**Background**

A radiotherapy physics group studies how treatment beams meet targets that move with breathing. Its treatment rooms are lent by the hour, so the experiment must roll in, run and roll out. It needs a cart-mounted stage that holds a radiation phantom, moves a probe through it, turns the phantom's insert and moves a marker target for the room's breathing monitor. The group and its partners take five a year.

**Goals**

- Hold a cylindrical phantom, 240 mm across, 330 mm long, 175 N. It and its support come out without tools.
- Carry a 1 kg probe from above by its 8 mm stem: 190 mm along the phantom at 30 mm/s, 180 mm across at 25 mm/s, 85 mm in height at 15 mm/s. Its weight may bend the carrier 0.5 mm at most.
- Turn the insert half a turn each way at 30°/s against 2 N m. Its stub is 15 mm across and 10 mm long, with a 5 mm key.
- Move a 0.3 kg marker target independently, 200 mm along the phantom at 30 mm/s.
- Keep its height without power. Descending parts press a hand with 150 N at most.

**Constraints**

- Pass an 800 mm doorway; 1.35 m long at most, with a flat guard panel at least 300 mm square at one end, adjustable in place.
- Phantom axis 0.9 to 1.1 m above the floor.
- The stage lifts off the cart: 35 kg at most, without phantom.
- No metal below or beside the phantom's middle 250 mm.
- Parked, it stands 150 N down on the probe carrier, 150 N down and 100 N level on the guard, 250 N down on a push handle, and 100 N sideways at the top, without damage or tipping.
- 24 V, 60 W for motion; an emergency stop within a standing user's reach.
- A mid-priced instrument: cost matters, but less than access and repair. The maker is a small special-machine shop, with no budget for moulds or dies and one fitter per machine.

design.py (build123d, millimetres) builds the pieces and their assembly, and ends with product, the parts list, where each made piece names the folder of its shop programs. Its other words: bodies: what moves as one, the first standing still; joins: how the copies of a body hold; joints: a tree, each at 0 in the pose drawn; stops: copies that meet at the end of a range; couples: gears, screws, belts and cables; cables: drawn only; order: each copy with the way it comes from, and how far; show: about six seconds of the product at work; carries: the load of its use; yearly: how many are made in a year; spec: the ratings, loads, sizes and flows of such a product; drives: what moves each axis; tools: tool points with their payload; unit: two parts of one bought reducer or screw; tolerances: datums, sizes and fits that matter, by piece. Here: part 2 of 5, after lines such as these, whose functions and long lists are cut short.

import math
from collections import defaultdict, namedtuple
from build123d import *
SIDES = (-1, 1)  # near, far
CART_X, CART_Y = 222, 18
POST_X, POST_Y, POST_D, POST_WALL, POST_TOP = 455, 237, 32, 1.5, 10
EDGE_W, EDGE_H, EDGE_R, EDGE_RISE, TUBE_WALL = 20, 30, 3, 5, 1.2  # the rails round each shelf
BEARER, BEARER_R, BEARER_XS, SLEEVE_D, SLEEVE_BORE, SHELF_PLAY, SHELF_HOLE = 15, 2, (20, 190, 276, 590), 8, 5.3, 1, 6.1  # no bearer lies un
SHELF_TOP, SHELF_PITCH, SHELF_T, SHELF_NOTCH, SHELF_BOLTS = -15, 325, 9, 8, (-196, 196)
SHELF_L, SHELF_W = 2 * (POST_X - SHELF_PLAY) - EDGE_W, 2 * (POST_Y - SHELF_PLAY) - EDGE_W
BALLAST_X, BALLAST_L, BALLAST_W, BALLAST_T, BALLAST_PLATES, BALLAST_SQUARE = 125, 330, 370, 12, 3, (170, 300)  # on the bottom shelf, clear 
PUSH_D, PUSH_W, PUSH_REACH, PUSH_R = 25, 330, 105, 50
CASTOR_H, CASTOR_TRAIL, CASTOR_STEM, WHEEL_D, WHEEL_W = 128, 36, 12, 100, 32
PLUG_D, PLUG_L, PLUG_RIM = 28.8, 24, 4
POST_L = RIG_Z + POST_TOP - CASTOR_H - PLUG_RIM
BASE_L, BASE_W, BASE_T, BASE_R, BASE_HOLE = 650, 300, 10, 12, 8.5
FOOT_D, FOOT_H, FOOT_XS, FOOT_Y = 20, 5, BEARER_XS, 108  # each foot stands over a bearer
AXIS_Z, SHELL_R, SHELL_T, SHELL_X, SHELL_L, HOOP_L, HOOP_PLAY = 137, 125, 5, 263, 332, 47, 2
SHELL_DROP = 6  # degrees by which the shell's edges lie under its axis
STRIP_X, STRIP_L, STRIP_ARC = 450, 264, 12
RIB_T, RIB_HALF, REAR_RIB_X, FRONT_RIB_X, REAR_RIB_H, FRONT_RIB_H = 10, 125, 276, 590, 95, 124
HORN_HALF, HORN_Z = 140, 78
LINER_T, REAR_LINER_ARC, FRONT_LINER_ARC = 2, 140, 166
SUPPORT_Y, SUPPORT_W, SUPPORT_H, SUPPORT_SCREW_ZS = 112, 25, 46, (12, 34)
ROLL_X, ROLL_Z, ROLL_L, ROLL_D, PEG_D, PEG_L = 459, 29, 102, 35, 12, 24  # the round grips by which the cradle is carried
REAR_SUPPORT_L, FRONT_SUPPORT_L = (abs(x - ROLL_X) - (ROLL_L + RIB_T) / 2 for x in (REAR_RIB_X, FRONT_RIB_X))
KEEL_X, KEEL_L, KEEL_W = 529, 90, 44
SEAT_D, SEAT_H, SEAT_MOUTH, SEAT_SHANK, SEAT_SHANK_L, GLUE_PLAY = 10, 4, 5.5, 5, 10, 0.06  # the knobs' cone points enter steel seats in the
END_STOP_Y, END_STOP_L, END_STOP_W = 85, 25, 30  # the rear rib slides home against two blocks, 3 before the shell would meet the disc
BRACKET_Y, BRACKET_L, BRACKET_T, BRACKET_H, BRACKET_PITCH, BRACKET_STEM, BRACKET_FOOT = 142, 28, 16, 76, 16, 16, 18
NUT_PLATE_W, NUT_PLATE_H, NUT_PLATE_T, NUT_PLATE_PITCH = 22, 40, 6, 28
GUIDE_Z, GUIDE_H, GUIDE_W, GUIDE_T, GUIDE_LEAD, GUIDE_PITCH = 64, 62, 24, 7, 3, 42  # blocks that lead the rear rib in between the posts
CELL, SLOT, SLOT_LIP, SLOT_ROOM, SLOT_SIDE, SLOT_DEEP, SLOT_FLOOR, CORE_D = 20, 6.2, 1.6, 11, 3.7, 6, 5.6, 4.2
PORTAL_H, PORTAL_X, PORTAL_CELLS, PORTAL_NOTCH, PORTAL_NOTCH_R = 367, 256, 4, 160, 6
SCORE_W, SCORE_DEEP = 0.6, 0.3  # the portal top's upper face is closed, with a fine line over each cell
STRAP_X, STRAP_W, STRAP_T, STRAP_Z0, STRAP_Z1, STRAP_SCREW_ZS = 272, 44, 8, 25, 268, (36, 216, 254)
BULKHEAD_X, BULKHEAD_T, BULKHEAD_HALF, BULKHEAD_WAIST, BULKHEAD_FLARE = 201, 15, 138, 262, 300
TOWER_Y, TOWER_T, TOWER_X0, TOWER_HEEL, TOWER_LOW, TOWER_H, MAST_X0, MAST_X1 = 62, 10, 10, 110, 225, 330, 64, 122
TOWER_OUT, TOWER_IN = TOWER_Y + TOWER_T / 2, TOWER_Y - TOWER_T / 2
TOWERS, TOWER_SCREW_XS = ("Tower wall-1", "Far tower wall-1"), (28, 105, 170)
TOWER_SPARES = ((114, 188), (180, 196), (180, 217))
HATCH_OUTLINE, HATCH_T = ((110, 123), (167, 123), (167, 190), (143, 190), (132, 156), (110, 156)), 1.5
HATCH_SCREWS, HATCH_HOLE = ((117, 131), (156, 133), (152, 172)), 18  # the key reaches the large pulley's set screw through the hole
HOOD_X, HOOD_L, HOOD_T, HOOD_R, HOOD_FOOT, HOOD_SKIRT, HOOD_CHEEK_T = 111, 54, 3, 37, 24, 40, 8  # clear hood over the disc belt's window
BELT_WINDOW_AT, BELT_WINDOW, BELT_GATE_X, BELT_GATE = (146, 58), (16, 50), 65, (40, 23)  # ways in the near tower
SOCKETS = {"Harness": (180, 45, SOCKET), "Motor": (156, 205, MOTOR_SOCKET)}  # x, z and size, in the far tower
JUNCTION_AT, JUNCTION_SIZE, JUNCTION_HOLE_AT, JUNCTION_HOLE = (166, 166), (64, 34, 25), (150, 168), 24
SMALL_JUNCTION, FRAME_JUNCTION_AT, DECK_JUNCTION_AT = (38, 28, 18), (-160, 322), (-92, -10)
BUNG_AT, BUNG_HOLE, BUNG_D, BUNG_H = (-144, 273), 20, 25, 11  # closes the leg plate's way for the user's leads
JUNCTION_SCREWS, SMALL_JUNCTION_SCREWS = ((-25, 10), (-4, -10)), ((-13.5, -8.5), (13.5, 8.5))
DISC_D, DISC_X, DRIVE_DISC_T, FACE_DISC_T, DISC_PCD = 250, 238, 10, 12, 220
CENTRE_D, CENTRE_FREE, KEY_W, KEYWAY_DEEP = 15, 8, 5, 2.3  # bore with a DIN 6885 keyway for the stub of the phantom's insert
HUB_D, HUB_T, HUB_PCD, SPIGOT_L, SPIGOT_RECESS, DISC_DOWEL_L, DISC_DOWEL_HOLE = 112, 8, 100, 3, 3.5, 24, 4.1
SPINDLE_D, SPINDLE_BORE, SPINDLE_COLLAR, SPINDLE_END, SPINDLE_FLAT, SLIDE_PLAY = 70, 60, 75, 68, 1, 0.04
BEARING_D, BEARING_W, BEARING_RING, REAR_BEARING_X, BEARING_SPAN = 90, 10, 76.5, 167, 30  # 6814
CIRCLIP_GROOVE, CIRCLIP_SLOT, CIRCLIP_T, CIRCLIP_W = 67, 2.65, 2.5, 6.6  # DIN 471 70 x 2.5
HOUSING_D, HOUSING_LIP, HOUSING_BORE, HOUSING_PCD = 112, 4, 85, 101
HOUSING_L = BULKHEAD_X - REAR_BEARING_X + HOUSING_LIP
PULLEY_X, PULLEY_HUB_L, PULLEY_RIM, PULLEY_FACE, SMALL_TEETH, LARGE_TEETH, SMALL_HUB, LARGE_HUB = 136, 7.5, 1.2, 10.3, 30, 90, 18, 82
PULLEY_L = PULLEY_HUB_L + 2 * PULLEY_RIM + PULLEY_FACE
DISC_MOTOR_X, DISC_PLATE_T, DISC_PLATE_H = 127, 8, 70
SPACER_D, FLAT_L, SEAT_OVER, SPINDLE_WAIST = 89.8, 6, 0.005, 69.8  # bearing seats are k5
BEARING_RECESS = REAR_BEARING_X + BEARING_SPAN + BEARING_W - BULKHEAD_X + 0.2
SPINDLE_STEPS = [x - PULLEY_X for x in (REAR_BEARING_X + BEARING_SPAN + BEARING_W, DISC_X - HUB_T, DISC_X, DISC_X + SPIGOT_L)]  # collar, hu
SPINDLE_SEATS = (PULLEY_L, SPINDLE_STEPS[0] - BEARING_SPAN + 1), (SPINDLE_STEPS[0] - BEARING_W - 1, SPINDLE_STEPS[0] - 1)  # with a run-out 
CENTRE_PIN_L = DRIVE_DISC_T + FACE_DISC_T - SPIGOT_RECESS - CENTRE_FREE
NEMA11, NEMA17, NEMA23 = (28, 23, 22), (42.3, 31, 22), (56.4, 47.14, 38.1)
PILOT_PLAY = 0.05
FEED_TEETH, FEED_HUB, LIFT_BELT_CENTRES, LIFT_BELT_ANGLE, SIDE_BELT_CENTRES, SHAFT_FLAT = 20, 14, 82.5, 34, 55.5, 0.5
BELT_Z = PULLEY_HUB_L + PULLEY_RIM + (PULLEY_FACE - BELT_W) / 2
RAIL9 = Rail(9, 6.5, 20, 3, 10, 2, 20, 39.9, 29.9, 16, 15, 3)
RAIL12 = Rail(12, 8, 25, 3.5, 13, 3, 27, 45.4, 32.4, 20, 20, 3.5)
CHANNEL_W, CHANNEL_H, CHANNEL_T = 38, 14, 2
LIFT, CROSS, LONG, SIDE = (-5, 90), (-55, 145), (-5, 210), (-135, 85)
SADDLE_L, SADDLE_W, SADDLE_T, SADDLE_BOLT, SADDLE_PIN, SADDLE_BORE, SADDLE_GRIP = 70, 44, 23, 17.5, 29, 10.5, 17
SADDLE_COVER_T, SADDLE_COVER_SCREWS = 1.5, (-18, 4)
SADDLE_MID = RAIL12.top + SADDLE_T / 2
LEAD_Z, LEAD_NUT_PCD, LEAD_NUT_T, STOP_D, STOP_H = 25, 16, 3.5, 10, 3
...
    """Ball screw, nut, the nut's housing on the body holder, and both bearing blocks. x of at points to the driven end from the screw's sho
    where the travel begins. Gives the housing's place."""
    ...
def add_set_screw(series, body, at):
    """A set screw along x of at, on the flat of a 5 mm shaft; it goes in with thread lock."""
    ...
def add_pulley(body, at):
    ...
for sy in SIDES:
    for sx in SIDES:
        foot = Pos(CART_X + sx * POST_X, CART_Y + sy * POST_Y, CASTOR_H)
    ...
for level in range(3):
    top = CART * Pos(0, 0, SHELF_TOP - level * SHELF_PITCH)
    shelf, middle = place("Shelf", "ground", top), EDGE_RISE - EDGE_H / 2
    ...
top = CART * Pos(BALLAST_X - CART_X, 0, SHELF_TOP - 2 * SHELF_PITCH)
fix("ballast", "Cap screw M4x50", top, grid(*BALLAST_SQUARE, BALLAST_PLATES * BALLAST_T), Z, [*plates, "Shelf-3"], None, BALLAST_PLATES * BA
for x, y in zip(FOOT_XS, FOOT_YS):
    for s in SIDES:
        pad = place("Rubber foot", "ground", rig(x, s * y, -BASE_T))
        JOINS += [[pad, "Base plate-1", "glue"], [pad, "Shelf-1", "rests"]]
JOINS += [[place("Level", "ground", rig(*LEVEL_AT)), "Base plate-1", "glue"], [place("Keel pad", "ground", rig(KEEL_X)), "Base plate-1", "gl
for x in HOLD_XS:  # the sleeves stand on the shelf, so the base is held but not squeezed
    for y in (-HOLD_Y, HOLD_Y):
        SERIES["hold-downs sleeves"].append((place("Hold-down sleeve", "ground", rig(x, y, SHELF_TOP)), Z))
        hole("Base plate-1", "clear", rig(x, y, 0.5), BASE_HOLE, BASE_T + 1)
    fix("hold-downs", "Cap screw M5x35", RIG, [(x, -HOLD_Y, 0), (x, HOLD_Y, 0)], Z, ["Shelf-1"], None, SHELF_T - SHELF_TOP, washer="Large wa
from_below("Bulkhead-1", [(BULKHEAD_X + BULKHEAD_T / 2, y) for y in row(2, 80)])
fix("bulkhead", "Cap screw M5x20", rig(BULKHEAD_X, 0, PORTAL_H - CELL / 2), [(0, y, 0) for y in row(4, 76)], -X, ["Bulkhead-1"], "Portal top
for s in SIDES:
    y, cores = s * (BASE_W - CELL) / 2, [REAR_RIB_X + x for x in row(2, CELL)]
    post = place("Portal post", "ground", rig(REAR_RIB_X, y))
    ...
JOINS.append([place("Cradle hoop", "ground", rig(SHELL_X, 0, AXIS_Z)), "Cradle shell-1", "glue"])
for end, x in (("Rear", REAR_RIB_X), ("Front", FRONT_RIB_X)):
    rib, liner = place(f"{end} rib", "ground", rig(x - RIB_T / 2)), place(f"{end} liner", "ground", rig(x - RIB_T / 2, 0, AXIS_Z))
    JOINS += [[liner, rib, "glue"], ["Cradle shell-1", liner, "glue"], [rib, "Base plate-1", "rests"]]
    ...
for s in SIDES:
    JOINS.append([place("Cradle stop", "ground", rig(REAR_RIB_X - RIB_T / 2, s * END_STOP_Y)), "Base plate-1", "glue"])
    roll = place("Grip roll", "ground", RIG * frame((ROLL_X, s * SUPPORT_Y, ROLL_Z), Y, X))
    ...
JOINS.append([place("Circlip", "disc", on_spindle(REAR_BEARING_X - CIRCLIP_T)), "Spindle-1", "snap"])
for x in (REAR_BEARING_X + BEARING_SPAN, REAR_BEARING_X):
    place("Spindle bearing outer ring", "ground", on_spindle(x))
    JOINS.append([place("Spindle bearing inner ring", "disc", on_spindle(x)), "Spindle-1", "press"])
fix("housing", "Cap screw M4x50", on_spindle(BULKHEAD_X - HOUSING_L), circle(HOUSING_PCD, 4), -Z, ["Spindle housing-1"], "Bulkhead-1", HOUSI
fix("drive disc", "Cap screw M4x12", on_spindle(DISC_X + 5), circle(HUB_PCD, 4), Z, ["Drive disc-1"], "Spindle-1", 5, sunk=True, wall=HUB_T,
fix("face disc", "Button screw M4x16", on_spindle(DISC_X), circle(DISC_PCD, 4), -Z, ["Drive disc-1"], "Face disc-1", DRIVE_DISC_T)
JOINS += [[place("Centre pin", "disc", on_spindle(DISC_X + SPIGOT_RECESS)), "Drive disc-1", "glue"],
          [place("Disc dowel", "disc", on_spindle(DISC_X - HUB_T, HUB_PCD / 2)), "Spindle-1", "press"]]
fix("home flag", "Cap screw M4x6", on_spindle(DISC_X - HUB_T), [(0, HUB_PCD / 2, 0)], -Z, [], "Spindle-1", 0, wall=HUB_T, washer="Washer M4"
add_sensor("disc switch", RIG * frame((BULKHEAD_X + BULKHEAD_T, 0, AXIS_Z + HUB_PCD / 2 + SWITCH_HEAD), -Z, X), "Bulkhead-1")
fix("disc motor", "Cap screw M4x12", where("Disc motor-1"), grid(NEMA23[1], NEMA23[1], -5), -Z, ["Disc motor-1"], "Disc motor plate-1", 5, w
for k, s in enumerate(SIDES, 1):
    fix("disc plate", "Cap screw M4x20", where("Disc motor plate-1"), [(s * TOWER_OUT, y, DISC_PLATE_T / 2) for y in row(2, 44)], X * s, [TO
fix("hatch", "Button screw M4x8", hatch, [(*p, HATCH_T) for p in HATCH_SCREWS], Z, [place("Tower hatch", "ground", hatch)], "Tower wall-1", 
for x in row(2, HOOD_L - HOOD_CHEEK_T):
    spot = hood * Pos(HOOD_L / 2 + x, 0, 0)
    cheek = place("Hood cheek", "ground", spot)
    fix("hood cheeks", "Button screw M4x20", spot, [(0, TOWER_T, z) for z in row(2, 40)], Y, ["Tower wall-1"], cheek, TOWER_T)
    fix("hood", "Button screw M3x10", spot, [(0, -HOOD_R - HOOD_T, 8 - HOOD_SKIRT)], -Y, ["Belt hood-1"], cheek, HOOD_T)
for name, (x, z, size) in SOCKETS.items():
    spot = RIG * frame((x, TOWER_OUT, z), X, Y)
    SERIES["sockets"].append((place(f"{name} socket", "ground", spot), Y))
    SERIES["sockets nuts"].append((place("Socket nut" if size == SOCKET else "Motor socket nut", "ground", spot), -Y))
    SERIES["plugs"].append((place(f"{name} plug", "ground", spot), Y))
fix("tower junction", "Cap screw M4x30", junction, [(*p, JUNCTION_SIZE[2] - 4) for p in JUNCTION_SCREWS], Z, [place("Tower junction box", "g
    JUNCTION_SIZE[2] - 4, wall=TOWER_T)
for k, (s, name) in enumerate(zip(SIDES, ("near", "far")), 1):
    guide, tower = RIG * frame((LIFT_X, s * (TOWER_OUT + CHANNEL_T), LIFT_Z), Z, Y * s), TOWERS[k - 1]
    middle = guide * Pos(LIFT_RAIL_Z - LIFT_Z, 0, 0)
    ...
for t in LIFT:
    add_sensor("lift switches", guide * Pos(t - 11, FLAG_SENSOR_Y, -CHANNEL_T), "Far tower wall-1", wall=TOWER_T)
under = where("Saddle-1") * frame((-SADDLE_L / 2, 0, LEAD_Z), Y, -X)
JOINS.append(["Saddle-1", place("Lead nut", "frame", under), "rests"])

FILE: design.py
for mouth in seats(under, circle(LEAD_NUT_PCD, 2), Z):
    hole("Saddle-1", "ream", mouth, NUT_PIN_D, NUT_PIN_IN + 0.5, NUT_PIN_IN + 2)
    JOINS.append([place("Nut pin", "frame", mouth * Pos(0, 0, -NUT_PIN_IN)), "Saddle-1", "press"])
JOINS.append([place("Hole plug", "frame", RIG * frame((LEG_X, *BUNG_AT), Y, X)), "Leg plate-1", "press"])

# Cross slide
place("Deck", "deck", rig(z=DECK_Z))
for x, beam in ((WALL_X - WALL_T / 2, "Rear wall-1"), (FRONT_RAIL_X, "Rail bar-1")):
    add_rail("cross rails", "Cross rail", RAIL12, CROSS_RAIL_L, RIG * frame((x, 0, FRAME_TOP), Y, Z), beam)
    for y in CROSS_CARRIAGE_YS:
        spot = RIG * frame((x, y, FRAME_TOP), Y, Z)
        fix("deck", "Cap screw M3x8", spot, grid(RAIL12.bx, RAIL12.by, RAIL12.top + 4.8), Z, ["Deck-1"], place("Carriage 12", "deck", spot), 4.8, sunk=True)
CROSS_AXIS = RIG * frame((WALL_X, CROSS_Y, CROSS_Z), -Y, X)
spot = add_screw_axis("cross", CROSS_AXIS, CROSS, "deck", "Rear wall-1", WALL_T, blocks=("Cross bracket", "Bearing block"), hanging=True)
hanger = rig(WALL_X + 2 * SCREW_Z - RAIL9.top, spot.position.Y, CROSS_Z)
fix("cross hanger", "Cap screw M3x20", spot * Pos(CARRIAGE_SHIFT, 0, 0), grid(RAIL9.bx, RAIL9.by, RAIL9.top + 13.5), Z, ["Nut block-1"], place("Nut hanger", "deck", hanger), 13.5, sunk=True, wall=HANGER_T)
fix("deck", "Cap screw M4x12", hanger, [(HANGER_T / 2, y, DECK_Z - DECK_T + 3.8 - CROSS_Z) for y in HANGER_BOLTS], Z, ["Deck-1"], "Nut hanger-1", 3.8, sunk=True)
dog = hanger * frame((0, 0, DOG_Z - CROSS_Z), Y, X)
fix("dog", "Cap screw M4x16", dog, [(0, 0, HANGER_T)], Z, ["Nut hanger-1"], place("Switch dog", "deck", dog), HANGER_T)
for y in (CROSS[0], sum(CROSS) / 2, CROSS[1]):  # at the middle one the probe is over the cradle's axis
    add_sensor("cross switches", RIG * frame((WALL_X, spot.position.Y + y, DOG_Z - SWITCH_HEAD), Z, X), "Rear wall-1", wall=WALL_T)
face = CROSS_AXIS * frame((CROSS_FACE, 0, SCREW_Z), Y, -X)
place("Cross motor shaft", "cross screw", face)
fix("cross motor", "Cap screw M2.5x8", face, grid(NEMA11[1], NEMA11[1], CROSS_PLATE_T), Z, [place("Cross motor plate", "frame", face)], place("Cross motor", "frame", face * Rot(0, 0, -90)), CROSS_PLATE_T)
for point in grid(PILLAR_SQUARE, PILLAR_SQUARE, CROSS_PLATE_T):
    place("Motor pillar", "frame", face * Pos(point))
fix("cross plate", "Cap screw M3x30", face, grid(PILLAR_SQUARE, PILLAR_SQUARE), -Z, ["Cross motor plate-1"], "Side plate-1", CROSS_PLATE_T + PILLAR_L, wall=SIDE_T)
place("Coupling", "cross screw", face * Pos(0, 0, MOTOR_SHAFT_L + 1))

# Long slide: the ram's rail runs in two carriages on the deck; screw, motor and probe holder travel with the ram
LONG_AXIS = rig(LONG_X, LONG_Y, DECK_Z + RAIL9.top + RAM_T)
ram, belly = place("Ram bar", "ram", LONG_AXIS), LONG_AXIS * Pos(0, 0, -RAM_T)
add_rail("long rail", "Long rail", RAIL9, LONG_RAIL_L, belly * Pos(LONG_RAIL_X, 0, 0) * Rot(180, 0, 0), ram, wall=RAM_T, screw="Cap screw M3x8")
for x in LONG_CARRIAGE_XS:
    spot = belly * Pos(x, 0, 0) * Rot(180, 0, 0)
    fix("long carriages", "Cap screw M3x8", spot, grid(RAIL9.bx, RAIL9.by, RAIL9.top + 5.5), Z, ["Deck-1"], place("Carriage 9", "deck", spot), 5.5, sunk=True)
JOINS.append([place("Ram target", "ram", belly * Pos(*RAM_TARGET_AT, -RAM_TARGET_T)), ram, "glue"])
for x in (LONG[0], sum(LONG) / 2, LONG[1]):
    spot = belly * Pos(RAM_TARGET_AT[0] + x - RAM_SWITCH_HEAD, RAM_TARGET_AT[1], -RAIL9.top)
    fix("long switches", "Button screw M3x10", spot, [(0, 0, RAM_SWITCH_SEAT)], Z, [place("Ram switch", "deck", spot)], "Deck-1", RAM_SWITCH_SEAT, wall=DECK_T)
spot = add_screw_axis("long", LONG_AXIS, LONG, "deck", ram, RAM_T)
top, foot = spot * Pos(0, 0, TABLE_Z), spot * Pos(0, TABLE_FAR, -RAM_T - RAIL9.top)
table, cheek = place("Long table", "deck", top), place("Table cheek", "deck", foot)
fix("long table", "Cap screw M3x8", top, [(s * NECK_BOLT, 0, 2.5) for s in SIDES], Z, [table], "Nut block-2", 2.5, sunk=True, wall=NECK_H + 6)
fix("cheek", "Button screw M3x16", foot, [(x, CHEEK_T / 2, -DECK_T) for x in CHEEK_SCREW_XS], -Z, ["Deck-1"], cheek, DECK_T)
fix("table", "Button screw M3x12", top, [(x, TABLE_FAR + CHEEK_T, TABLE_T / 2) for x in row(3, SKIRT_PITCH)], Y, [cheek], table, CHEEK_T)
side = top * frame((0, -TABLE_NEAR, TABLE_T), X, -Y)
fix("skirt", "Button screw M3x10", side, [(x, -TABLE_T / 2, SKIRT_T) for x in row(3, SKIRT_PITCH)], Z, [place("Table skirt", "deck", side)], table, SKIRT_T)
lock = spot * frame((LOCK_X, 0, SCREW_Z), X, -Y)
JOINS.append([place("Lock pad", "deck", lock * Pos(0, 0, NUT_BLOCK_W / 2)), "Nut block-2", "glue"])
hole("Table skirt-1", "tap", lock * Pos(0, 0, TABLE_NEAR + SKIRT_T), LOCK_THREAD, SKIRT_T)
place("Thumb wheel", "lock wheel", lock * Pos(0, 0, RAM_W / 2 + COVER_T + METRIC[LOCK_THREAD].pitch))  # one turn open
for s in SIDES:
    middle = LONG_AXIS * Pos(-thread_length(LONG) / 2, 0, 0) * Rot(0, 0, 90 - 90 * s)
    fix("covers", "Button screw M3x6", middle, [(x, RAM_W / 2 + COVER_T, -RAM_T / 2) for x in row(4, COVER_PITCH)], Y, [place("Slide cover", "ram", middle)], ram, COVER_T)
case = LONG_AXIS * Pos(BLOCK_END, 0, 0)
face = case * frame((CASE_L, 0, SCREW_Z), Z, -X)
place("Long motor shaft", "long screw", face)
fix("long motor", "Cap screw M2.5x25", face, grid(NEMA11[1], NEMA11[1], 21), Z, [place("Coupling housing", "ram", case)], place("Long motor", "ram", face), 21, sunk=True)
fix("coupling housing", "Button screw M4x12", case, [(CASE_L / 2 + x, 0, -RAM_T) for x in row(2, 38)], -Z, [ram], "Coupling housing-1", RAM_T, wall=10)
fix("grease plug", "Button screw M4x6", case, [(GREASE_X, -BLOCK_W / 2, SCREW_Z)], -Y, [], "Coupling housing-1", 0, wall=6)
place("Coupling", "long screw", face * Pos(0, 0, MOTOR_SHAFT_L + 1))
JOINS += [[f"Coupling-{k}", f"{name} {shaft}-1", "clamp"] for k, name in ((1, "Cross"), (2, "Long")) for shaft in ("motor shaft", "ball screw")]

# The ram's nose: a block and a plate keep knocks off the motor's encoder; under them the holder grips the probe's stem
nose, holder = LONG_AXIS * Pos(RAM_NOSE - NOSE_L / 2, 0, 0), belly * Pos(RAM_NOSE - HOLDER_L, 0, 0)
PROBE = holder * Pos(PROBE_WALL, 0, -HOLDER_H)
fix("holder", "Cap screw M4x20", nose, [(0, y, -RAM_T - HOLDER_GRIP) for y in row(2, 17)], -Z, [place("Probe holder", "ram", holder), ram], place("Nose block", "ram", nose), RAM_T + HOLDER_GRIP, sunk=True)
fix("holder", "Cap screw M4x12", holder, [(2 * PROBE_WALL, 0, -HOLDER_GRIP)], -Z, ["Probe holder-1"], ram, HOLDER_GRIP, sunk=True, wall=RAM_T)
spot = nose * Pos(0, NOSE_PLATE_Y, NOSE_H)
fix("nose plate", "Button screw M3x10", spot, grid(*NOSE_SCREWS, NOSE_PLATE_T), Z, [place("Nose plate", "ram", spot)], "Nose block-1", NOSE_PLATE_T)
hole("Probe holder-1", "ream", PROBE * Rot(180, 0, 0), PROBE_D, HOLDER_H)  # the stem's end stops on the ram
bore = PROBE * frame((0, 0, HOLDER_H / 2), X, -Y)
place("Probe screw", "probe screw", bore * Pos(0, 0, PROBE_D / 2))
hole("Probe holder-1", "tap", bore * Pos(0, 0, BLOCK_W / 2), LOCK_THREAD, BLOCK_W / 2 - 3)

# Side slide; its handwheel sets it while the motor is off
SIDE_AXIS, SIDE_THREAD = RIG * frame((SIDE_X, SIDE_Y, DECK_Z), -X, Z), thread_length(SIDE, SIDE_TABLE_L)
add_rail("side rail", "Side rail", RAIL9, SIDE_RAIL_L, SIDE_AXIS * Pos(-SIDE_THREAD / 2, 0, 0), "Deck-1", wall=DECK_T)
SIDE_TABLE = add_screw_axis("side", SIDE_AXIS, SIDE, "side table", "Deck-1", DECK_T, ("Side block",) * 2, "Side buffer", ("Side table", SIDE_TABLE_L))
under = SIDE_TABLE * Pos(CARRIAGE_SHIFT, 0, 0)
fix("side carriage", "Cap screw M3x16", under, grid(RAIL9.bx, RAIL9.by, RAIL9.top + 13.5), Z, ["Side table-1"], place("Carriage 9", "side table", under), 13.5, sunk=True)
JOINS.append([place("Switch target", "side table", SIDE_TABLE * Pos(0, SIDE_TARGET_Y, RAIL9.top - TARGET_T)), "Side table-1", "glue"])
for s, x in zip(SIDES, SIDE):
    add_sensor("side switches", SIDE_TABLE * Pos(-x, SIDE_TARGET_Y, 0) * Rot(0, 0, 90 + 90 * s) * Pos(-SWITCH_HEAD, 0, 0), "Deck-1", wall=DECK_T)
axis = where("Side ball screw-1")
spot = axis * Rot(180, 0, 0) * Pos(0, 0, SIDE_THREAD + HANDWHEEL_X)
hole(place("Handwheel", "side screw", spot), "tap", spot * frame((HANDWHEEL_HUB_D / 2, 0, HANDWHEEL_HUB_L / 2), Y, X), 3, (HANDWHEEL_HUB_D - DRIVE_END_D) / 2 + 1)
add_set_screw("handwheel", "side screw", spot * Pos(0, 0, HANDWHEEL_HUB_L / 2))
add_pulley("side screw", axis * Pos(0, 0, FEED_PULLEY_Z))
place("Side belt", "deck", axis * Pos(0, 0, FEED_PULLEY_Z + BELT_Z) * Rot(0, 0, 90))
output = axis * Pos(SIDE_BELT_CENTRES, 0, FEED_PULLEY_Z - GEARBOX_PULLEY)
gearbox = Pos(output.position)
place("Gearbox output", "side shaft", output)
add_pulley("side shaft", output * Pos(0, 0, GEARBOX_PULLEY))
place("Gearbox input", "side rotor", gearbox * Rot(0, 0, -90))
add_set_screw("gearbox hub", "side rotor", gearbox * Rot(0, 0, -90) * Pos(0, 0, GEARBOX_TOP + GEARBOX_HUB_L / 2))
fix("gearbox", "Button screw M3x16", gearbox, grid(GEARBOX_BOLTS, GEARBOX_BOLTS, -SCREW_Z - DECK_T), -Z, ["Deck-1"], place("Gearbox case", "deck", gearbox), DECK_T)
bridge = gearbox * Pos(0, 0, UPRIGHT_H - SCREW_Z)
face = bridge * frame((0, 0, MOTOR_PLATE_T), -Y, -Z)
place("Side motor shaft", "side rotor", face)
fix("side motor", "Cap screw M2.5x10", face, grid(NEMA11[1], NEMA11[1], MOTOR_PLATE_T), Z, [place("Bridge plate", "deck", bridge)], place("Side motor", "deck", face), MOTOR_PLATE_T)
for s in SIDES:  # the motor's shaft in the gearbox's hub centres the bridge before it is screwed tight
    spot = bridge * Pos(BRIDGE_X + s * UPRIGHT_SPAN / 2, 0, 0)
    fix("bridge", "Cap screw M4x55", spot, [(0, n * UPRIGHT_BOLT, MOTOR_PLATE_T) for n in SIDES], Z, ["Bridge plate-1", place("Motor upright", "deck", spot * Pos(0, 0, -UPRIGHT_H))], "Deck-1",
        MOTOR_PLATE_T + UPRIGHT_H, wall=DECK_T)
tongue = rig(*TONGUE_AT, DECK_Z)
fix("tongue", "Button screw M3x12", tongue, [(0, y, -DECK_T) for y in row(2, TONGUE_W - 14)], -Z, ["Deck-1"], place("Deck tongue", "deck", tongue), DECK_T, wall=TONGUE_T)

# Marker stand: a camera follows its reflecting markers, or a laser gauge its upright plate
stand, stand_top = rig(*STAND_AT), place("Stand top", "side table", rig(*STAND_AT))
arm, block = place("Stand arm", "side table", stand), place("Marker block", "side table", stand)
fin = place("Stand upright", "side table", stand * Pos(0, FIN_Y, STAND_TOP_T))
ARM_ROOT = SIDE_TABLE.position.X - STAND_AT[0]
fix("arm", "Cap screw M4x20", stand, [(ARM_ROOT + x, ARM_W - STAND_W / 2, -ARM_T / 2) for x in ARM_BOLTS], Y, [arm], "Side table-1", ARM_W)
fix("stand", "Button screw M4x16", stand, [(*p, STAND_TOP_T) for p in PALM_BOLTS], Z, [stand_top], arm, STAND_TOP_T, wall=ARM_T)
fix("stand fin", "Cap screw M4x16", stand, [(x, FIN_Y, 0) for x in row(2, 32)], -Z, [stand_top], fin, STAND_TOP_T)
sole = stand * Pos(0, 0, -BODY_H - STAND_FOOT_T)
fix("stand foot", "Button screw M4x40", sole, [(*p, 2.5) for p in BODY_BOLTS], -Z, [place("Stand foot", "side table", sole), block], stand_top, BODY_H + STAND_FOOT_T - 2.5, sunk=True, wall=STAND_TOP_T)
for copy, mouths in ((block, seats(stand, [(STAND_L / 2 - BODY_INSET, *p) for p in BODY_MARKERS], X)), (fin, seats(where(fin), [(x, -FIN_T / 2, z) for x, z in FIN_MARKERS], -Y))):
    for mouth in mouths:
        SERIES["markers"].append((place("Marker", "side table", mouth), turned(mouth, Z)))
        hole(copy, "tap", mouth, 3, *((FIN_T,) if copy == fin else (MARKER_STUD + 1, MARKER_STUD + 2.5)))

# Lift drive: the screw stands on its thrust block at the foot of the near guide, and a belt runs through the tower to the motor
axis = RIG * frame((LIFT_X, LIFT_Y, LIFT_FOOT), X, -Z)
place("Lift screw", "lift screw", axis)
add_fixed_end(axis, "ground", "lift screw")
spot = axis * Pos(0, 0, SMALL_FLANGE_T)
fix("thrust block", "Cap screw M4x40", spot, [(s * THRUST_BOLT, THRUST_GRIP - LEAD_Z - CHANNEL_T, BLOCK_L / 2) for s in SIDES], Y, [place("Thrust block", "ground", spot)], "Tower wall-1",
    THRUST_GRIP, sunk=True, wall=TOWER_T)
JOINS += [[f"Screw bearing outer ring-{k}", "Thrust block-1", "press"] for k in (10, 11)]
spot = axis * Pos(0, 0, FEED_PULLEY_Z)
add_pulley("lift screw", spot)
place("Lift belt", "ground", spot * Rot(0, 0, -LIFT_BELT_ANGLE) * Pos(0, 0, BELT_Z))
spot *= Rot(0, 0, -LIFT_BELT_ANGLE) * Pos(0, -LIFT_BELT_CENTRES) * Rot(0, 0, LIFT_BELT_ANGLE)
add_pulley("lift rotor", spot)
face = spot * Pos(0, 0, -LIFT_PLATE_T - 1)
place("Lift motor shaft", "lift rotor", face)
plate = place("Lift motor plate", "ground", face)
fix("lift motor", "Cap screw M3x12", face, grid(NEMA17[1], NEMA17[1], LIFT_PLATE_T), Z, [plate], place("Lift motor", "ground", face * Rot(0, 0, 180)), LIFT_PLATE_T)
for s, tower in zip(SIDES, TOWERS):  # the plate slides in wide holes to tension the belt
    fix("lift plate", "Cap screw M4x20", face, [(x, LIFT_MOTOR_Y - s * TOWER_OUT, LIFT_PLATE_T / 2) for x in row(2, 34)], -Y * s, [tower], plate, TOWER_T, washer="Washer M4", bore=5.5)

# Screws for cable ties and instruments
fix("tower spares", "Button screw M5x10", rig(0, -TOWER_OUT), [(x, 0, z) for x, z in TOWER_SPARES], -Y, [], "Tower wall-1", 0, wall=TOWER_T, washer="Washer M5")
fix("leg spares", "Button screw M4x8", rig(LEG_X), [(0, *p) for p in LEG_SPARES], X, [], "Leg plate-1", 0, wall=LEG_T)
fix("bar spare", "Button screw M5x6", RIG, [(-3, CELL / 2 - FRAME_IN, FRAME_TOP)], Z, [], "Side bar-1", 0, washer="Washer M5", slot=X)
for strap in ("Post strap-1", "Post strap-2"):
    fix("strap spares", "Button screw M4x8", where(strap), [(x, 0, STRAP_Z1) for x in row(2, 30)], Z, [], strap, 0)
for point in DECK_SPARES:
    hole("Deck-1", "tap", rig(*point, DECK_Z), 4, DECK_T)

PANEL = RIG * frame((PANEL_X, PANEL_Y, PANEL_TOP - PANEL_H / 2), Y, X)
layers = [place("Panel frame", "ground", PANEL * Pos(0, 0, -PANEL_T)), place("Flat panel", "ground", PANEL)]
JOINS.append([*layers[::-1], "glue"])  # elastic transfer tape
for y in row(2, CLAMP_PITCH):
    spot = rig(PUSH_X, PANEL_Y + y, PUSH_Z)
    clamp, cap = place("Panel clamp", "ground", spot), place("Clamp cap", "ground", spot)
    JOINS += [[half, "Push handle-1", "clamp"] for half in (clamp, cap)]
    fix("panel clamps", "Cap screw M5x30", spot, [(CLAMP_CAP, 0, s * CLAMP_BOLT) for s in SIDES], X, [cap], clamp, CLAMP_CAP + CLAMP_GAP / 2)
    fix("panel", "Button screw M5x20", spot, [(PANEL_X - PANEL_T - PANEL_FRAME_T - PUSH_X, 0, s * CLAMP_BOLT) for s in SIDES], -X, layers, clamp, PANEL_T + PANEL_FRAME_T)

# Junction boxes behind the frame's rear wall and on the deck
for name, spot, plate, wall in (("frame", RIG * frame((WALL_X - WALL_T, *FRAME_JUNCTION_AT), Y, -X), "Rear wall-1", WALL_T), ("deck", rig(*DECK_JUNCTION_AT, DECK_Z), "Deck-1", DECK_T)):
    grip = SMALL_JUNCTION[2] - 4
    fix(f"{name} junction", "Cap screw M3x20", spot, [(*p, grip) for p in SMALL_JUNCTION_SCREWS], Z, [place("Junction box", name, spot)], plate, grip, wall=wall)

# Control box and supply
BOX = rig(BOX_X, BOX_Y, SHELF_TOP - SHELF_PITCH + FOOT_H) * Rot(0, 0, BOX_TURN)
BOARD = BOX * Pos(0, BOARD_Y, BOX_T + BOARD_RISE)
place("Box tray", "ground", BOX)
place("Box lid", "ground", BOX * Pos(0, 0, BOX_IN + 2 * BOX_T))
place("Controller board", "ground", BOARD)
for x, y, _ in grid(*BOX_PILLARS):
    pillar = place("Box pillar", "ground", BOX * Pos(x, y, BOX_T))
    fix("box floor", "Button screw M3x6", BOX, [(x, y, 0)], -Z, ["Box tray-1"], pillar, BOX_T)
    fix("box lid", "Button screw M3x6", where("Box lid-1"), [(x, y, 0)], Z, ["Box lid-1"], pillar, BOX_T)
    pad = place("Rubber foot", "ground", BOX * Pos(0.7 * x, 0.9 * y, 0))
    JOINS += [[pad, "Box tray-1", "glue"], [pad, "Shelf-2", "rests"]]
for x in row(3, BOARD_HOLES[0] / 2):
    for y in row(2, BOARD_HOLES[1]):
        pillar = place("Board pillar", "ground", BOARD * Pos(x, y, -BOARD_RISE))
        fix("box floor", "Button screw M3x6", BOARD, [(x, y, -BOARD_RISE - BOX_T)], -Z, ["Box tray-1"], pillar, BOX_T)
        fix("board", "Button screw M3x6", BOARD, [(x, y, BOARD_T)], Z, ["Controller board-1"], pillar, BOARD_T)
usb = BOX * frame((USB_AT[0], BOX_T - BOX_W / 2, USB_AT[1]), X, -Y)
fix("usb", "Button screw M3x6", usb, [(x, 0, BOX_T) for x in row(2, USB_SCREWS)], Z, ["Box tray-1"], place("USB socket", "ground", usb), BOX_T)
JOINS += [[place("USB plug", "ground", usb), "USB socket-1", "press"], [place("USB host plug", "ground", rig(*HOST_PLUG_AT, SHELF_TOP - SHELF_PITCH)), "Shelf-2", "rests"]]
place("Hank tie", "ground", RIG * frame((*HANK_AT, SHELF_TOP - SHELF_PITCH + TIE_D / 2 + 1), Y, X))
JOINS.append([place("Power adapter", "ground", rig(*ADAPTER_AT, SHELF_TOP - 2 * SHELF_PITCH)), "Shelf-3", "rests"])
spot = rig(*MAINS_PLUG_AT, SHELF_TOP - SHELF_PITCH + MAINS_D / 2) * Rot(0, 0, MAINS_PLUG_TURN)
JOINS.append([place("Mains plug", "ground", spot), "Shelf-2", "rests"])
place("Mains plug insert", "ground", spot)

# Emergency stop on a plate that is welded under the rail
station = rig(*STATION_AT, SHELF_TOP + EDGE_RISE - EDGE_H)
JOINS.append([place("Stop bracket", "ground", station), "Long edge tube-1", "weld"])
for piece in ("Stop station base", "Stop station lid", "Stop button body", "Stop button head"):
    place(piece, "ground", station)
fix("station", "Cap screw M4x12", station, grid(*STATION_HOLES, STATION_WALL), Z, ["Stop station base-1", "Stop bracket-1"], None, STATION_WALL + STOP_PLATE_T, nut="Nut M4")


def add_gland(series, piece, at, wall):
    way = turned(at, Z)
    SERIES[series].append((place(piece, "ground", at), way))
    SERIES[series + " nuts"].append((place("Gland nut" if piece == "Cable gland" else "Large gland nut", "ground", at * Pos(0, 0, -wall) * Rot(180, 0, 0)), -way))


# Glands where cables leave the box and the stop; clips at the ends of the bundles' loops
for piece, x, s in BOX_GLANDS:
    add_gland("box glands", piece, BOX * frame((x, s * BOX_W / 2, GLAND_Z), X, Y * s), BOX_T)
add_gland("stop gland", "Stop gland", station * frame((-STATION / 2, 0, STATION_ENTRY_Z), Y, -X), STATION_WALL)
CLIPS = {"tower": place("Large cable clip", "ground", RIG * frame((70, -TOWER_IN, 279), -X, Y)),
         "leg": place("Large cable clip", "frame", RIG * frame((LEG_X - LEG_T, -173, 255), Z, -X)),
         "wall": place("Cable clip", "frame", RIG * frame((WALL_X - WALL_T / 2, -169, FRAME_TOP - WALL_H), X, -Z)),
         "deck": place("Cable clip", "deck", rig(-152, -29, DECK_Z)),
         "ram": place("Cable clip", "deck", rig(258, 2, DECK_Z))}

for name, into, wall in (("tower", "Tower wall-1", TOWER_T), ("wall", "Rear wall-1", 0), ("deck", "Deck-1", DECK_T), ("ram", "Deck-1", DECK_T)):
    fix(f"{name} clip", "Button screw M4x8", where(CLIPS[name]), [(0, 0, 2 * CLIP_T)], Z, [CLIPS[name]], into, 2 * CLIP_T, wall=wall)
fix("leg clip", "Button screw M4x16", where(CLIPS["leg"]), [(0, 0, -LEG_T)], -Z, ["Leg plate-1", CLIPS["leg"]], None, LEG_T + 2 * CLIP_T, nut="Nut M4")

# Earth bond from the supply lead to a stud in the box, and on to the far tower
stud = BOX * frame((EARTH_STUD_AT[0], BOX_W / 2 - BOX_T, EARTH_STUD_AT[1]), Z, -Y)
tags = [place("Ring terminal", "ground", spot) for spot in (stud, stud * Pos(0, 0, -BOX_T) * Rot(180, 0, 0))]
fix("earth stud", "Button screw M4x8", stud, [(0, 0, TAG_T)], Z, [*tags, "Box tray-1"], None, BOX_T + 2 * TAG_T, washer="Earth lock washer", nut="Nut M4")
stud = RIG * frame((TOWER_EARTH_AT[0], TOWER_OUT, TOWER_EARTH_AT[1]), -Z, Y)
fix("tower earth", "Button screw M4x8", stud, [(0, 0, TAG_T)], Z, [place("Ring terminal", "ground", stud)], "Far tower wall-1", TAG_T, wall=TOWER_T, washer="Earth lock washer")

# ---------------------------------------------------------------- Sketches and features that several pieces share

def drill(piece):
    """Cuts the piece's hole series into the part being built."""
    cutters = []
    for h in HOLES[piece].values():
        mouth = Plane(h.at, z_dir=h.way)
        cutters.append(Solid.make_cylinder(h.d / 2, h.depth, mouth))
        if h.pilot:
            cutters.append(Solid.make_cylinder((h.d - (METRIC[h.d].pitch if h.kind == "tap" else 0.1)) / 2, h.pilot, mouth))
    add(cutters, mode=Mode.SUBTRACT)


def outline(points, radius=0, corners=None):
    """A polygon, rounded at the numbered corners, or at all."""
    with BuildSketch() as sketch:
        with BuildLine():
            Polyline(*points, close=True)
        make_face()
        if radius:
            chosen = [Vector(points[k]) for k in corners or range(len(points))]
            fillet([v for v in sketch.vertices() if any((Vector(v) - p).length < 0.01 for p in chosen)], radius)
    return sketch.sketch


def box_section(w, h, wall, radius):
    with BuildSketch() as sketch:
        RectangleRounded(w, h, radius)
        RectangleRounded(w - 2 * wall, h - 2 * wall, radius - wall, mode=Mode.SUBTRACT)
    return sketch.sketch


def profile_section(cells, closed=False):
    """Slotted profile, one cell high; a closed one has a skin over the slots of its upper face."""
    half = [(SLOT / 2, 0), (SLOT / 2, SLOT_LIP), (SLOT_ROOM / 2, SLOT_LIP), (SLOT_ROOM / 2, SLOT_SIDE - 0.5), (SLOT_FLOOR / 2, SLOT_DEEP)]
    groove = outline([(x, y - CELL / 2) for x, y in half] + [(-x, y - CELL / 2) for x, y in half[::-1]])
    centres = row(cells, CELL)
    with BuildSketch() as sketch:
        RectangleRounded(cells * CELL, CELL, 1)
        for x, turn in [(x, turn) for x in centres for turn in (0, 180)] + [(centres[0], -90), (centres[-1], 90)]:
            add(Pos(x, 0) * Rot(0, 0, turn) * groove, mode=Mode.SUBTRACT)
        for x in centres if closed else ():
            with Locations((x, CELL / 2)):
                Rectangle(SLOT, SLOT_LIP, align=(Align.CENTER, Align.MAX))
                add(outline([(-SCORE_W / 2, 0), (0, -SCORE_DEEP), (SCORE_W / 2, 0)]), mode=Mode.SUBTRACT)
        with Locations(*[(x, 0) for x in centres]):
            Circle(CORE_D / 2, mode=Mode.SUBTRACT)
        for x in row(cells - 1, CELL):  # the void between two cells
            side = [(2.6, -8), (2.6, -6), (5.8, -2.8), (5.8, 2.8), (2.6, 6), (2.6, 8)]
            add(outline([(x + a, b) for a, b in side] + [(x - a, -b) for a, b in side]), mode=Mode.SUBTRACT)
    return sketch.sketch


def arc_section(inner, thickness, arc, middle=-90):
    """A piece of a ring, arc degrees long."""
    with BuildSketch() as sketch:
        with BuildLine():
            a = CenterArc((0, 0), inner, middle - arc / 2, arc)
            b = CenterArc((0, 0), inner + thickness, middle - arc / 2, arc)
            Line(a @ 0, b @ 0)
            Line(a @ 1, b @ 1)
        make_face()
    return sketch.sketch


def folded_u(width, height, t):
    """Section of a sheet with two flanges folded up at an inner radius of one thickness."""
    with BuildSketch() as sketch:
        add(outline([(-width / 2, 0), (width / 2, 0), (width / 2, height), (-width / 2, height)], 2 * t, (0, 1)))
        add(outline([(t - width / 2, t), (width / 2 - t, t), (width / 2 - t, height), (t - width / 2, height)], t, (0, 1)), mode=Mode.SUBTRACT)
    return sketch.sketch


def turned_part(points):
    """A body of revolution about z, from (radius, z)."""
    with BuildPart() as part:
        with BuildSketch(Plane.XZ):
            add(outline(points))
        revolve(axis=Axis.Z)
    return part.part


def rims(part, radius):
    return [e for e in part.edges().filter_by(GeomType.CIRCLE) if abs(e.radius - radius) < 0.001]


# ---------------------------------------------------------------- Trolley

def make_trolley_post():
    with BuildPart() as part:
        with BuildSketch():
            Circle(POST_D / 2)
            Circle(POST_D / 2 - POST_WALL, mode=Mode.SUBTRACT)
        extrude(amount=POST_L)
    return part.part


def edge_tube(half):
    """Rectangular tube, coped at both ends to the posts."""
    with BuildPart() as part:
        with BuildSketch(Plane.YZ):
            add(box_section(EDGE_W, EDGE_H, TUBE_WALL, EDGE_R))
        extrude(amount=half - 13, both=True)
        with Locations((-half, 0), (half, 0)):
            Hole(POST_D / 2)
    return part.part


def make_long_edge_tube():
    return edge_tube(POST_X)


def make_end_edge_tube():
    return edge_tube(POST_Y)


def make_shelf_bearer():
    with BuildPart() as part:
        with BuildSketch(Plane.YZ):
            add(box_section(BEARER, BEARER, TUBE_WALL, BEARER_R))
        extrude(amount=POST_Y - EDGE_W / 2, both=True)
        drill("Shelf bearer")
    return part.part


def make_stop_bracket():
    reach = CART_Y - POST_Y - EDGE_W / 2 + STOP_PLATE_LAP - STATION_AT[1]
    with BuildPart() as part:
        with BuildSketch():
            with Locations((0, reach)):
                RectangleRounded(STOP_PLATE_W, reach + STOP_PLATE_W / 2, 5, align=(Align.CENTER, Align.MAX))
        extrude(amount=-STOP_PLATE_T)
        drill("Stop bracket")
    return part.part


def make_push_handle():
    with BuildPart() as part:
        with BuildLine() as path:
            FilletPolyline((0, -PUSH_W / 2), (PUSH_REACH, -PUSH_W / 2), (PUSH_REACH, PUSH_W / 2), (0, PUSH_W / 2), radius=PUSH_R)
        with BuildSketch(Plane((0, -PUSH_W / 2, 0), z_dir=X)):
            Circle(PUSH_D / 2)
            Circle(PUSH_D / 2 - POST_WALL, mode=Mode.SUBTRACT)
        sweep(path=path.line)
    return part.part


def make_castor_plug():
    with BuildPart() as part:
        Cylinder(POST_D / 2, PLUG_RIM, align=ON)
        Cylinder(PLUG_D / 2, PLUG_L, align=ON)
        chamfer(part.edges().sort_by(Axis.Z)[-1], 1)
        Hole(CASTOR_STEM / 2)
    return part.part


def make_shelf():
    with BuildPart() as part:
        Box(SHELF_L, SHELF_W, SHELF_T, align=UNDER)
        with Locations(*grid(SHELF_L, SHELF_W)):  # room for the posts
            Box(2 * SHELF_NOTCH, 2 * SHELF_NOTCH, 3 * SHELF_T, mode=Mode.SUBTRACT)
        drill("Shelf")
    return part.part


def make_ballast_plate():
    with BuildPart() as part:
        Box(BALLAST_L, BALLAST_W, BALLAST_T, align=ON)
        drill("Ballast plate")
    return part.part


def make_flat_panel():
    with BuildPart() as part:
        with BuildSketch():
            RectangleRounded(PANEL_W - 2 * PANEL_EDGE, PANEL_H - 2 * PANEL_EDGE, 2)
        extrude(amount=-PANEL_T)
        drill("Flat panel")
    return part.part


def make_panel_frame():
    window = (PANEL_W - PANEL_WEB) / 2 - PANEL_BORDER
    with BuildPart() as part:
        with BuildSketch():
            RectangleRounded(PANEL_W, PANEL_H, 2 + PANEL_EDGE)
            with GridLocations(PANEL_WEB + window, 0, 2, 1):
                RectangleRounded(window, PANEL_H - 2 * PANEL_BORDER, 15, mode=Mode.SUBTRACT)
        extrude(amount=-PANEL_FRAME_T)
        drill("Panel frame")
    return part.part


def clamp_half(piece, reach):
    """One half of a split clamp, from the slit out to reach along x."""
    slit = math.copysign(CLAMP_GAP / 2, reach)
    with BuildPart() as part:
        with BuildSketch(Plane.XZ):
            with Locations(((slit + reach) / 2, 0)):
                RectangleRounded(abs(reach - slit), CLAMP_H, 2)
            Circle(PUSH_D / 2, mode=Mode.SUBTRACT)
        extrude(amount=CLAMP_T / 2, both=True)
        drill(piece)
    return part.part


def make_panel_clamp():
    return clamp_half("Panel clamp", PANEL_X - PUSH_X)


def make_clamp_cap():
    return clamp_half("Clamp cap", CLAMP_CAP)


# ---------------------------------------------------------------- Base and cradle

def make_base_plate():
    with BuildPart() as part:
        with BuildSketch():
            RectangleRounded(BASE_L, BASE_W, BASE_R, align=(Align.MIN, Align.CENTER))
        extrude(amount=-BASE_T)
        drill("Base plate")
    return part.part


def make_cradle_stop():
    with BuildPart() as part:
        with BuildSketch():
            RectangleRounded(END_STOP_L, END_STOP_W, 2, align=(Align.MAX, Align.CENTER))
        extrude(amount=RIB_T)
    return part.part


def make_knob_seat():
    with BuildPart() as part:
        Cylinder(SEAT_D / 2, SEAT_H, align=ON)
        Cylinder((SEAT_SHANK - GLUE_PLAY) / 2, SEAT_SHANK_L, align=UNDER)
        chamfer(part.edges().sort_by(Axis.Z)[0], 0.5)
        with Locations((0, 0, SEAT_H)):
            Cone(0, SEAT_MOUTH / 2, SEAT_MOUTH / 2, align=UNDER, mode=Mode.SUBTRACT)  # for a 90 degree cone point, ISO 4753
    return part.part


def make_keel_pad():
    with BuildPart() as part:
        with BuildSketch():
            RectangleRounded(KEEL_L, KEEL_W, 2)
        extrude(amount=AXIS_Z - SHELL_R)
    return part.part


def make_cradle_shell():
    with BuildPart() as part:
        with BuildSketch(Plane.YZ):
            add(arc_section(SHELL_R - SHELL_T, SHELL_T, 180 - 2 * SHELL_DROP))
        extrude(amount=SHELL_L)
    return part.part


def make_cradle_hoop():
    with BuildPart() as part:
        with BuildSketch(Plane.YZ):
            add(arc_section(SHELL_R - SHELL_T + HOOP_PLAY, SHELL_T, 180 + 2 * SHELL_DROP, 90))  # wider than the shell, so that the phantom slides in
        extrude(amount=HOOP_L)
    return part.part


def make_edge_strip():
    with BuildPart() as part:
        with BuildSketch(Plane.YZ):
            add(arc_section(SHELL_R, SHELL_T, STRIP_ARC))
        extrude(amount=STRIP_L / 2, both=True)
    return part.part


def rib_liner(arc):
    with BuildPart() as part:
        with BuildSketch(Plane.YZ):
            add(arc_section(SHELL_R, LINER_T, arc))
        extrude(amount=RIB_T)
    return part.part


def make_rear_liner():
    return rib_liner(REAR_LINER_ARC)


def make_front_liner():
    return rib_liner(FRONT_LINER_ARC)


def make_rear_rib():
    with BuildPart() as part:
        with BuildSketch(Plane.YZ):
            Rectangle(2 * RIB_HALF, REAR_RIB_H, align=(Align.CENTER, Align.MIN))
            with Locations((0, AXIS_Z)):
                Circle(SHELL_R + LINER_T, mode=Mode.SUBTRACT)
        extrude(amount=RIB_T)
        drill("Rear rib")
    return part.part


def make_front_rib():
    with BuildPart() as part:
        with BuildSketch(Plane.YZ):
            side = [(RIB_HALF, 0), (RIB_HALF, HORN_Z), (HORN_HALF, HORN_Z), (HORN_HALF, FRONT_RIB_H)]
            add(outline(side + [(-y, z) for y, z in side[::-1]], 4.5, (1, 6)))
            with Locations((0, AXIS_Z)):
                Circle(SHELL_R + LINER_T, mode=Mode.SUBTRACT)
        extrude(amount=RIB_T)
        drill("Front rib")
    return part.part


def side_support(piece, length):
    with BuildPart() as part:
        Box(length, SUPPORT_W, SUPPORT_H, align=(Align.MIN, Align.CENTER, Align.CENTER))
        drill(piece)
    return part.part


def make_rear_support():
    return side_support("Rear support", REAR_SUPPORT_L)


def make_front_support():
    return side_support("Front support", FRONT_SUPPORT_L)


def make_grip_roll():
    with BuildPart() as part:
        Cylinder((PEG_D - GLUE_PLAY) / 2, ROLL_L + 2 * PEG_L)
        chamfer(part.edges().filter_by(GeomType.CIRCLE), 0.5)
        Cylinder(ROLL_D / 2, ROLL_L)
    return part.part


def make_corner_bracket():
    with BuildPart() as part:
        with BuildSketch(Plane.XZ):
            side = [(BRACKET_L / 2, 0), (BRACKET_L / 2, BRACKET_FOOT), (BRACKET_STEM / 2, BRACKET_FOOT + 10), (BRACKET_STEM / 2, BRACKET_H)]
            add(outline(side + [(-x, z) for x, z in side[::-1]], 7, (1, 2, 5, 6)))
        extrude(amount=BRACKET_T / 2, both=True)
        drill("Corner bracket")
    return part.part


def make_nut_plate():
    with BuildPart() as part:
        with BuildSketch():
            RectangleRounded(NUT_PLATE_W, NUT_PLATE_H, 2)
        extrude(amount=NUT_PLATE_T)
        drill("Nut plate")
    return part.part


def make_rib_guide():
    inner = -CELL / 2
    with BuildPart() as part:
        with BuildSketch():
            add(outline([(0, inner), (GUIDE_T - GUIDE_LEAD, inner), (GUIDE_T, inner + GUIDE_LEAD), (GUIDE_T, inner + GUIDE_W), (0, inner + GUIDE_W)]))
        extrude(amount=GUIDE_H / 2, both=True)
        drill("Rib guide")
    return part.part


# ---------------------------------------------------------------- Portal and towers

def profile(piece, cells, length, closed=False):
    with BuildPart() as part:
        extrude(profile_section(cells, closed), length, Z)
        drill(piece)
    return part.part


def make_portal_post():
    return profile("Portal post", 2, PORTAL_H - CELL)


def make_portal_top():
    with BuildPart() as part:
        add(profile("Portal top", PORTAL_CELLS, BASE_W, closed=True))
        with BuildSketch(Plane.XZ):  # relief over the disc
            with Locations((PORTAL_CELLS * CELL / 2, BASE_W / 2)):
                RectangleRounded(2 * CELL, PORTAL_NOTCH, PORTAL_NOTCH_R)
        extrude(amount=CELL, both=True, mode=Mode.SUBTRACT)
    return part.part


def make_post_strap():
    with BuildPart() as part:
        with BuildSketch(Plane.XZ):
            with Locations((0, STRAP_Z0)):
                RectangleRounded(STRAP_W, STRAP_Z1 - STRAP_Z0, 2, align=(Align.CENTER, Align.MIN))
        extrude(amount=STRAP_T / 2, both=True)
        drill("Post strap")
    return part.part


def make_bulkhead():
    with BuildPart() as part:
        with BuildSketch(Plane.YZ):
            side = [(TOWER_OUT, 0), (TOWER_OUT, BULKHEAD_WAIST), (BULKHEAD_HALF, BULKHEAD_FLARE), (BULKHEAD_HALF, PORTAL_H)]
            add(outline(side + [(-y, z) for y, z in side[::-1]], 12, (1, 2, 5, 6)))
            with Locations((0, AXIS_Z)):
                Circle(HOUSING_BORE / 2, mode=Mode.SUBTRACT)
            with Locations(BULKHEAD_HOLE_AT):  # way for the home switch's cable
                Circle(CABLE_HOLE / 2, mode=Mode.SUBTRACT)
        extrude(amount=BULKHEAD_T)
        with BuildSketch(Plane.YZ):  # the front bearing stands proud of the housing and centres it here
            with Locations((0, AXIS_Z)):
                Circle(BEARING_D / 2)
        extrude(amount=BEARING_RECESS, mode=Mode.SUBTRACT)
        drill("Bulkhead")
    return part.part


def tower_outline():
    return outline([(TOWER_X0, 0), (BULKHEAD_X, 0), (BULKHEAD_X, TOWER_LOW), (MAST_X1, TOWER_LOW), (MAST_X1, TOWER_H), (MAST_X0, TOWER_H), (TOWER_X0, TOWER_HEEL)], 8, (3,))


def make_tower_wall():
    with BuildPart() as part:
        with BuildSketch(Plane.XZ):
            add(tower_outline())
            with Locations((PULLEY_X + PULLEY_HUB_L / 2, AXIS_Z)):
                Circle(HATCH_HOLE / 2, mode=Mode.SUBTRACT)
            with Locations(BELT_WINDOW_AT):
                RectangleRounded(*BELT_WINDOW, 6, mode=Mode.SUBTRACT)
            with Locations((BELT_GATE_X, 0)):  # way for the lift's belt
                RectangleRounded(BELT_GATE[0], 2 * BELT_GATE[1], 5, mode=Mode.SUBTRACT)
        extrude(amount=TOWER_T / 2, both=True)
        drill("Tower wall")
    return part.part


def make_far_tower_wall():
    with BuildPart() as part:
        with BuildSketch(Plane.XZ):
            add(tower_outline())
            for x, z, (d, _) in SOCKETS.values():
                with Locations((x, z)):
                    Circle(d / 2 + 0.1, mode=Mode.SUBTRACT)
            with Locations(JUNCTION_HOLE_AT):  # way for the switches' cables
                Circle(JUNCTION_HOLE / 2, mode=Mode.SUBTRACT)
        extrude(amount=TOWER_T / 2, both=True)
        drill("Far tower wall")
    return part.part


def make_tower_hatch():
    with BuildPart() as part:
        extrude(outline(HATCH_OUTLINE, 4), HATCH_T, Z)
        drill("Tower hatch")
    return part.part


def hood_section(radius):
    """A quarter round on a straight skirt; the tower's face is the y axis."""
    with BuildSketch() as sketch:
        with BuildLine():
            CenterArc((0, 0), radius, 90, 90)
            Polyline((-radius, 0), (-radius, -HOOD_SKIRT), (0, -HOOD_SKIRT), (0, radius))
        make_face()
    return sketch.sketch


def make_belt_hood():
    with BuildPart() as part:
        with BuildSketch(Plane.YZ):
            add(hood_section(HOOD_R + HOOD_T))
            add(hood_section(HOOD_R), mode=Mode.SUBTRACT)
        extrude(amount=HOOD_L, dir=X)
        drill("Belt hood")
    return part.part


def make_hood_cheek():
    with BuildPart() as part:
        with BuildSketch(Plane.YZ):
            add(hood_section(HOOD_R))
        extrude(amount=HOOD_CHEEK_T / 2, both=True)
        drill("Hood cheek")
    return part.part


# ---------------------------------------------------------------- Disc and its drive

def make_spindle():
    collar, hub, spigot, tip = SPINDLE_STEPS
    with BuildPart() as part:
        for d, start, end in ((SPINDLE_END - SLIDE_PLAY, 0, PULLEY_L), (SPINDLE_WAIST, PULLEY_L, collar), *[(SPINDLE_D + SEAT_OVER, *seat) for seat in SPINDLE_SEATS],
                              (SPINDLE_COLLAR, collar, hub), (HUB_D, hub, spigot), (SPINDLE_D - SLIDE_PLAY, spigot, tip)):
            with Locations((0, 0, start)):
                Cylinder(d / 2, end - start, align=ON)
        ends = part.edges().filter_by(GeomType.CIRCLE).sort_by(Axis.Z)
        chamfer([ends[0], ends[-1], ShapeList(rims(part, (SPINDLE_D + SEAT_OVER) / 2)).sort_by(Axis.Z)[0]], 0.5)
        Hole(SPINDLE_BORE / 2)
        with BuildSketch(Plane.XY.offset(REAR_BEARING_X - PULLEY_X)):  # groove for the DIN 471 circlip
            Circle(SPINDLE_D)
            Circle(CIRCLIP_GROOVE / 2, mode=Mode.SUBTRACT)
        extrude(amount=-CIRCLIP_SLOT, mode=Mode.SUBTRACT)
        with Locations((SPINDLE_END - SPINDLE_FLAT, 0, PULLEY_HUB_L / 2)):  # flat for the pulley's set screw
            Box(SPINDLE_END, SPINDLE_END, FLAT_L, mode=Mode.SUBTRACT)
        drill("Spindle")
    return part.part


def make_spindle_housing():
    with BuildPart() as part:
        Cylinder(HOUSING_D / 2, HOUSING_L, align=UNDER)
        CounterBoreHole(HOUSING_BORE / 2, BEARING_D / 2, HOUSING_L - HOUSING_LIP)  # H7 for two 6814 bearings
        chamfer(ShapeList(rims(part, BEARING_D / 2)).sort_by(Axis.Z)[-1], 0.5)
        drill("Spindle housing")
    return part.part


def make_bearing_spacer():
    with BuildPart() as part:
        Cylinder(SPACER_D / 2, BEARING_SPAN - BEARING_W, align=ON)
        Hole(HOUSING_BORE / 2)
    return part.part


def make_centre_pin():
    with BuildPart() as part:
        Cylinder((CENTRE_D - SLIDE_PLAY) / 2, CENTRE_PIN_L, align=ON)
        chamfer(part.edges().sort_by(Axis.Z)[-1], 0.5)
    return part.part


def make_drive_disc():
    with BuildPart() as part:
        Cylinder(DISC_D / 2, DRIVE_DISC_T, align=ON)
        Hole(CENTRE_D / 2)
        Cylinder(SPINDLE_D / 2, SPIGOT_RECESS, align=ON, mode=Mode.SUBTRACT)
        drill("Drive disc")
    return part.part


def make_face_disc():
    with BuildPart() as part:
        Cylinder(DISC_D / 2, FACE_DISC_T, align=ON)
        Hole(CENTRE_D / 2)  # its free end takes the keyed stub of the phantom's insert
        Box(CENTRE_D / 2 + KEYWAY_DEEP, KEY_W, FACE_DISC_T, align=(Align.MIN, Align.CENTER, Align.MIN), mode=Mode.SUBTRACT)
        drill("Face disc")
    return part.part


def make_disc_motor_plate():
    with BuildPart() as part:
        Box(2 * TOWER_IN, DISC_PLATE_H, DISC_PLATE_T, align=ON)
        Hole(20)  # room round the NEMA 23 pilot to tension the belt
        drill("Disc motor plate")
    return part.part


# ---------------------------------------------------------------- Lift

def make_lift_channel():
    with BuildPart() as part:
        with BuildSketch(Plane.YZ):
            Rectangle(CHANNEL_W, CHANNEL_H, align=(Align.CENTER, Align.MIN))
            with Locations((0, CHANNEL_T)):
                Rectangle(CHANNEL_W - 2 * CHANNEL_T, CHANNEL_H, align=(Align.CENTER, Align.MIN), mode=Mode.SUBTRACT)
        extrude(amount=LIFT_CHANNEL_L / 2, both=True)
        drill("Lift channel")
    return part.part


def make_saddle_cover():
    with BuildPart() as part:
        with BuildSketch():
            RectangleRounded(SADDLE_L, SADDLE_W, 1.5)
        extrude(amount=SADDLE_COVER_T)
        drill("Saddle cover")
    return part.part


def make_saddle():
    with BuildPart() as part:
        with Locations((0, 0, RAIL12.top)):
            Box(SADDLE_L, SADDLE_W, SADDLE_T, align=ON)
        drill("Saddle")
    return part.part


def make_stop_post():
    with BuildPart() as part:
        Cylinder(STOP_POST_D / 2, STOP_POST_L, align=ON)
        with Locations((0, 0, STOP_POST_L)):
            Cylinder(STOP_HEAD_D / 2, STOP_HEAD_T, align=UNDER)
        drill("Stop post")
    return part.part


def make_sensor_flag():
    with BuildPart() as part:
        with BuildSketch():
            RectangleRounded(FLAG_L, FLAG_W, 2)
            Rectangle(FLAG_TONGUE, SADDLE_MID - 1, align=(Align.CENTER, Align.MIN))
        extrude(amount=FLAG_T)
        drill("Sensor flag")
    return part.part


def make_thrust_block():
    return bearing_block("Thrust block", CHANNEL_W, LEAD_Z + CHANNEL_T, THRUST_BORE)  # M6: its bearings are pressed in


def make_lift_motor_plate():
    with BuildPart() as part:
        with Locations((0, LIFT_MOTOR_Y)):
            Box(LIFT_PLATE_W, 2 * TOWER_IN, LIFT_PLATE_T, align=ON)
        Hole(NEMA17[2] / 2 + PILOT_PLAY)  # NEMA 17 pilot
        drill("Lift motor plate")
    return part.part


# ---------------------------------------------------------------- Lifting frame

def make_leg_plate():
    with BuildPart() as part:
        with BuildSketch(Plane.YZ):
            add(outline(LEG_OUTLINE, 12, (2,)))
            with Locations(BUNG_AT):
                Circle(BUNG_HOLE / 2, mode=Mode.SUBTRACT)
        extrude(amount=LEG_T / 2, both=True)
        drill("Leg plate")
    return part.part


def make_side_plate():
    with BuildPart() as part:
        with BuildSketch(Plane.XZ):
            add(outline([(SIDE_X0, SIDE_LOW), (SIDE_LEG_X, SIDE_LOW), (SIDE_LEG_X, SIDE_FOOT), (LEG_X, SIDE_FOOT), (LEG_X, FRAME_TOP), (SIDE_X0, FRAME_TOP)], 4))
            with Locations((WALL_X + SCREW_Z, CROSS_Z)):
                Circle(COUPLING_D / 2 + 2, mode=Mode.SUBTRACT)
        extrude(amount=SIDE_T / 2, both=True)
        drill("Side plate")
    return part.part
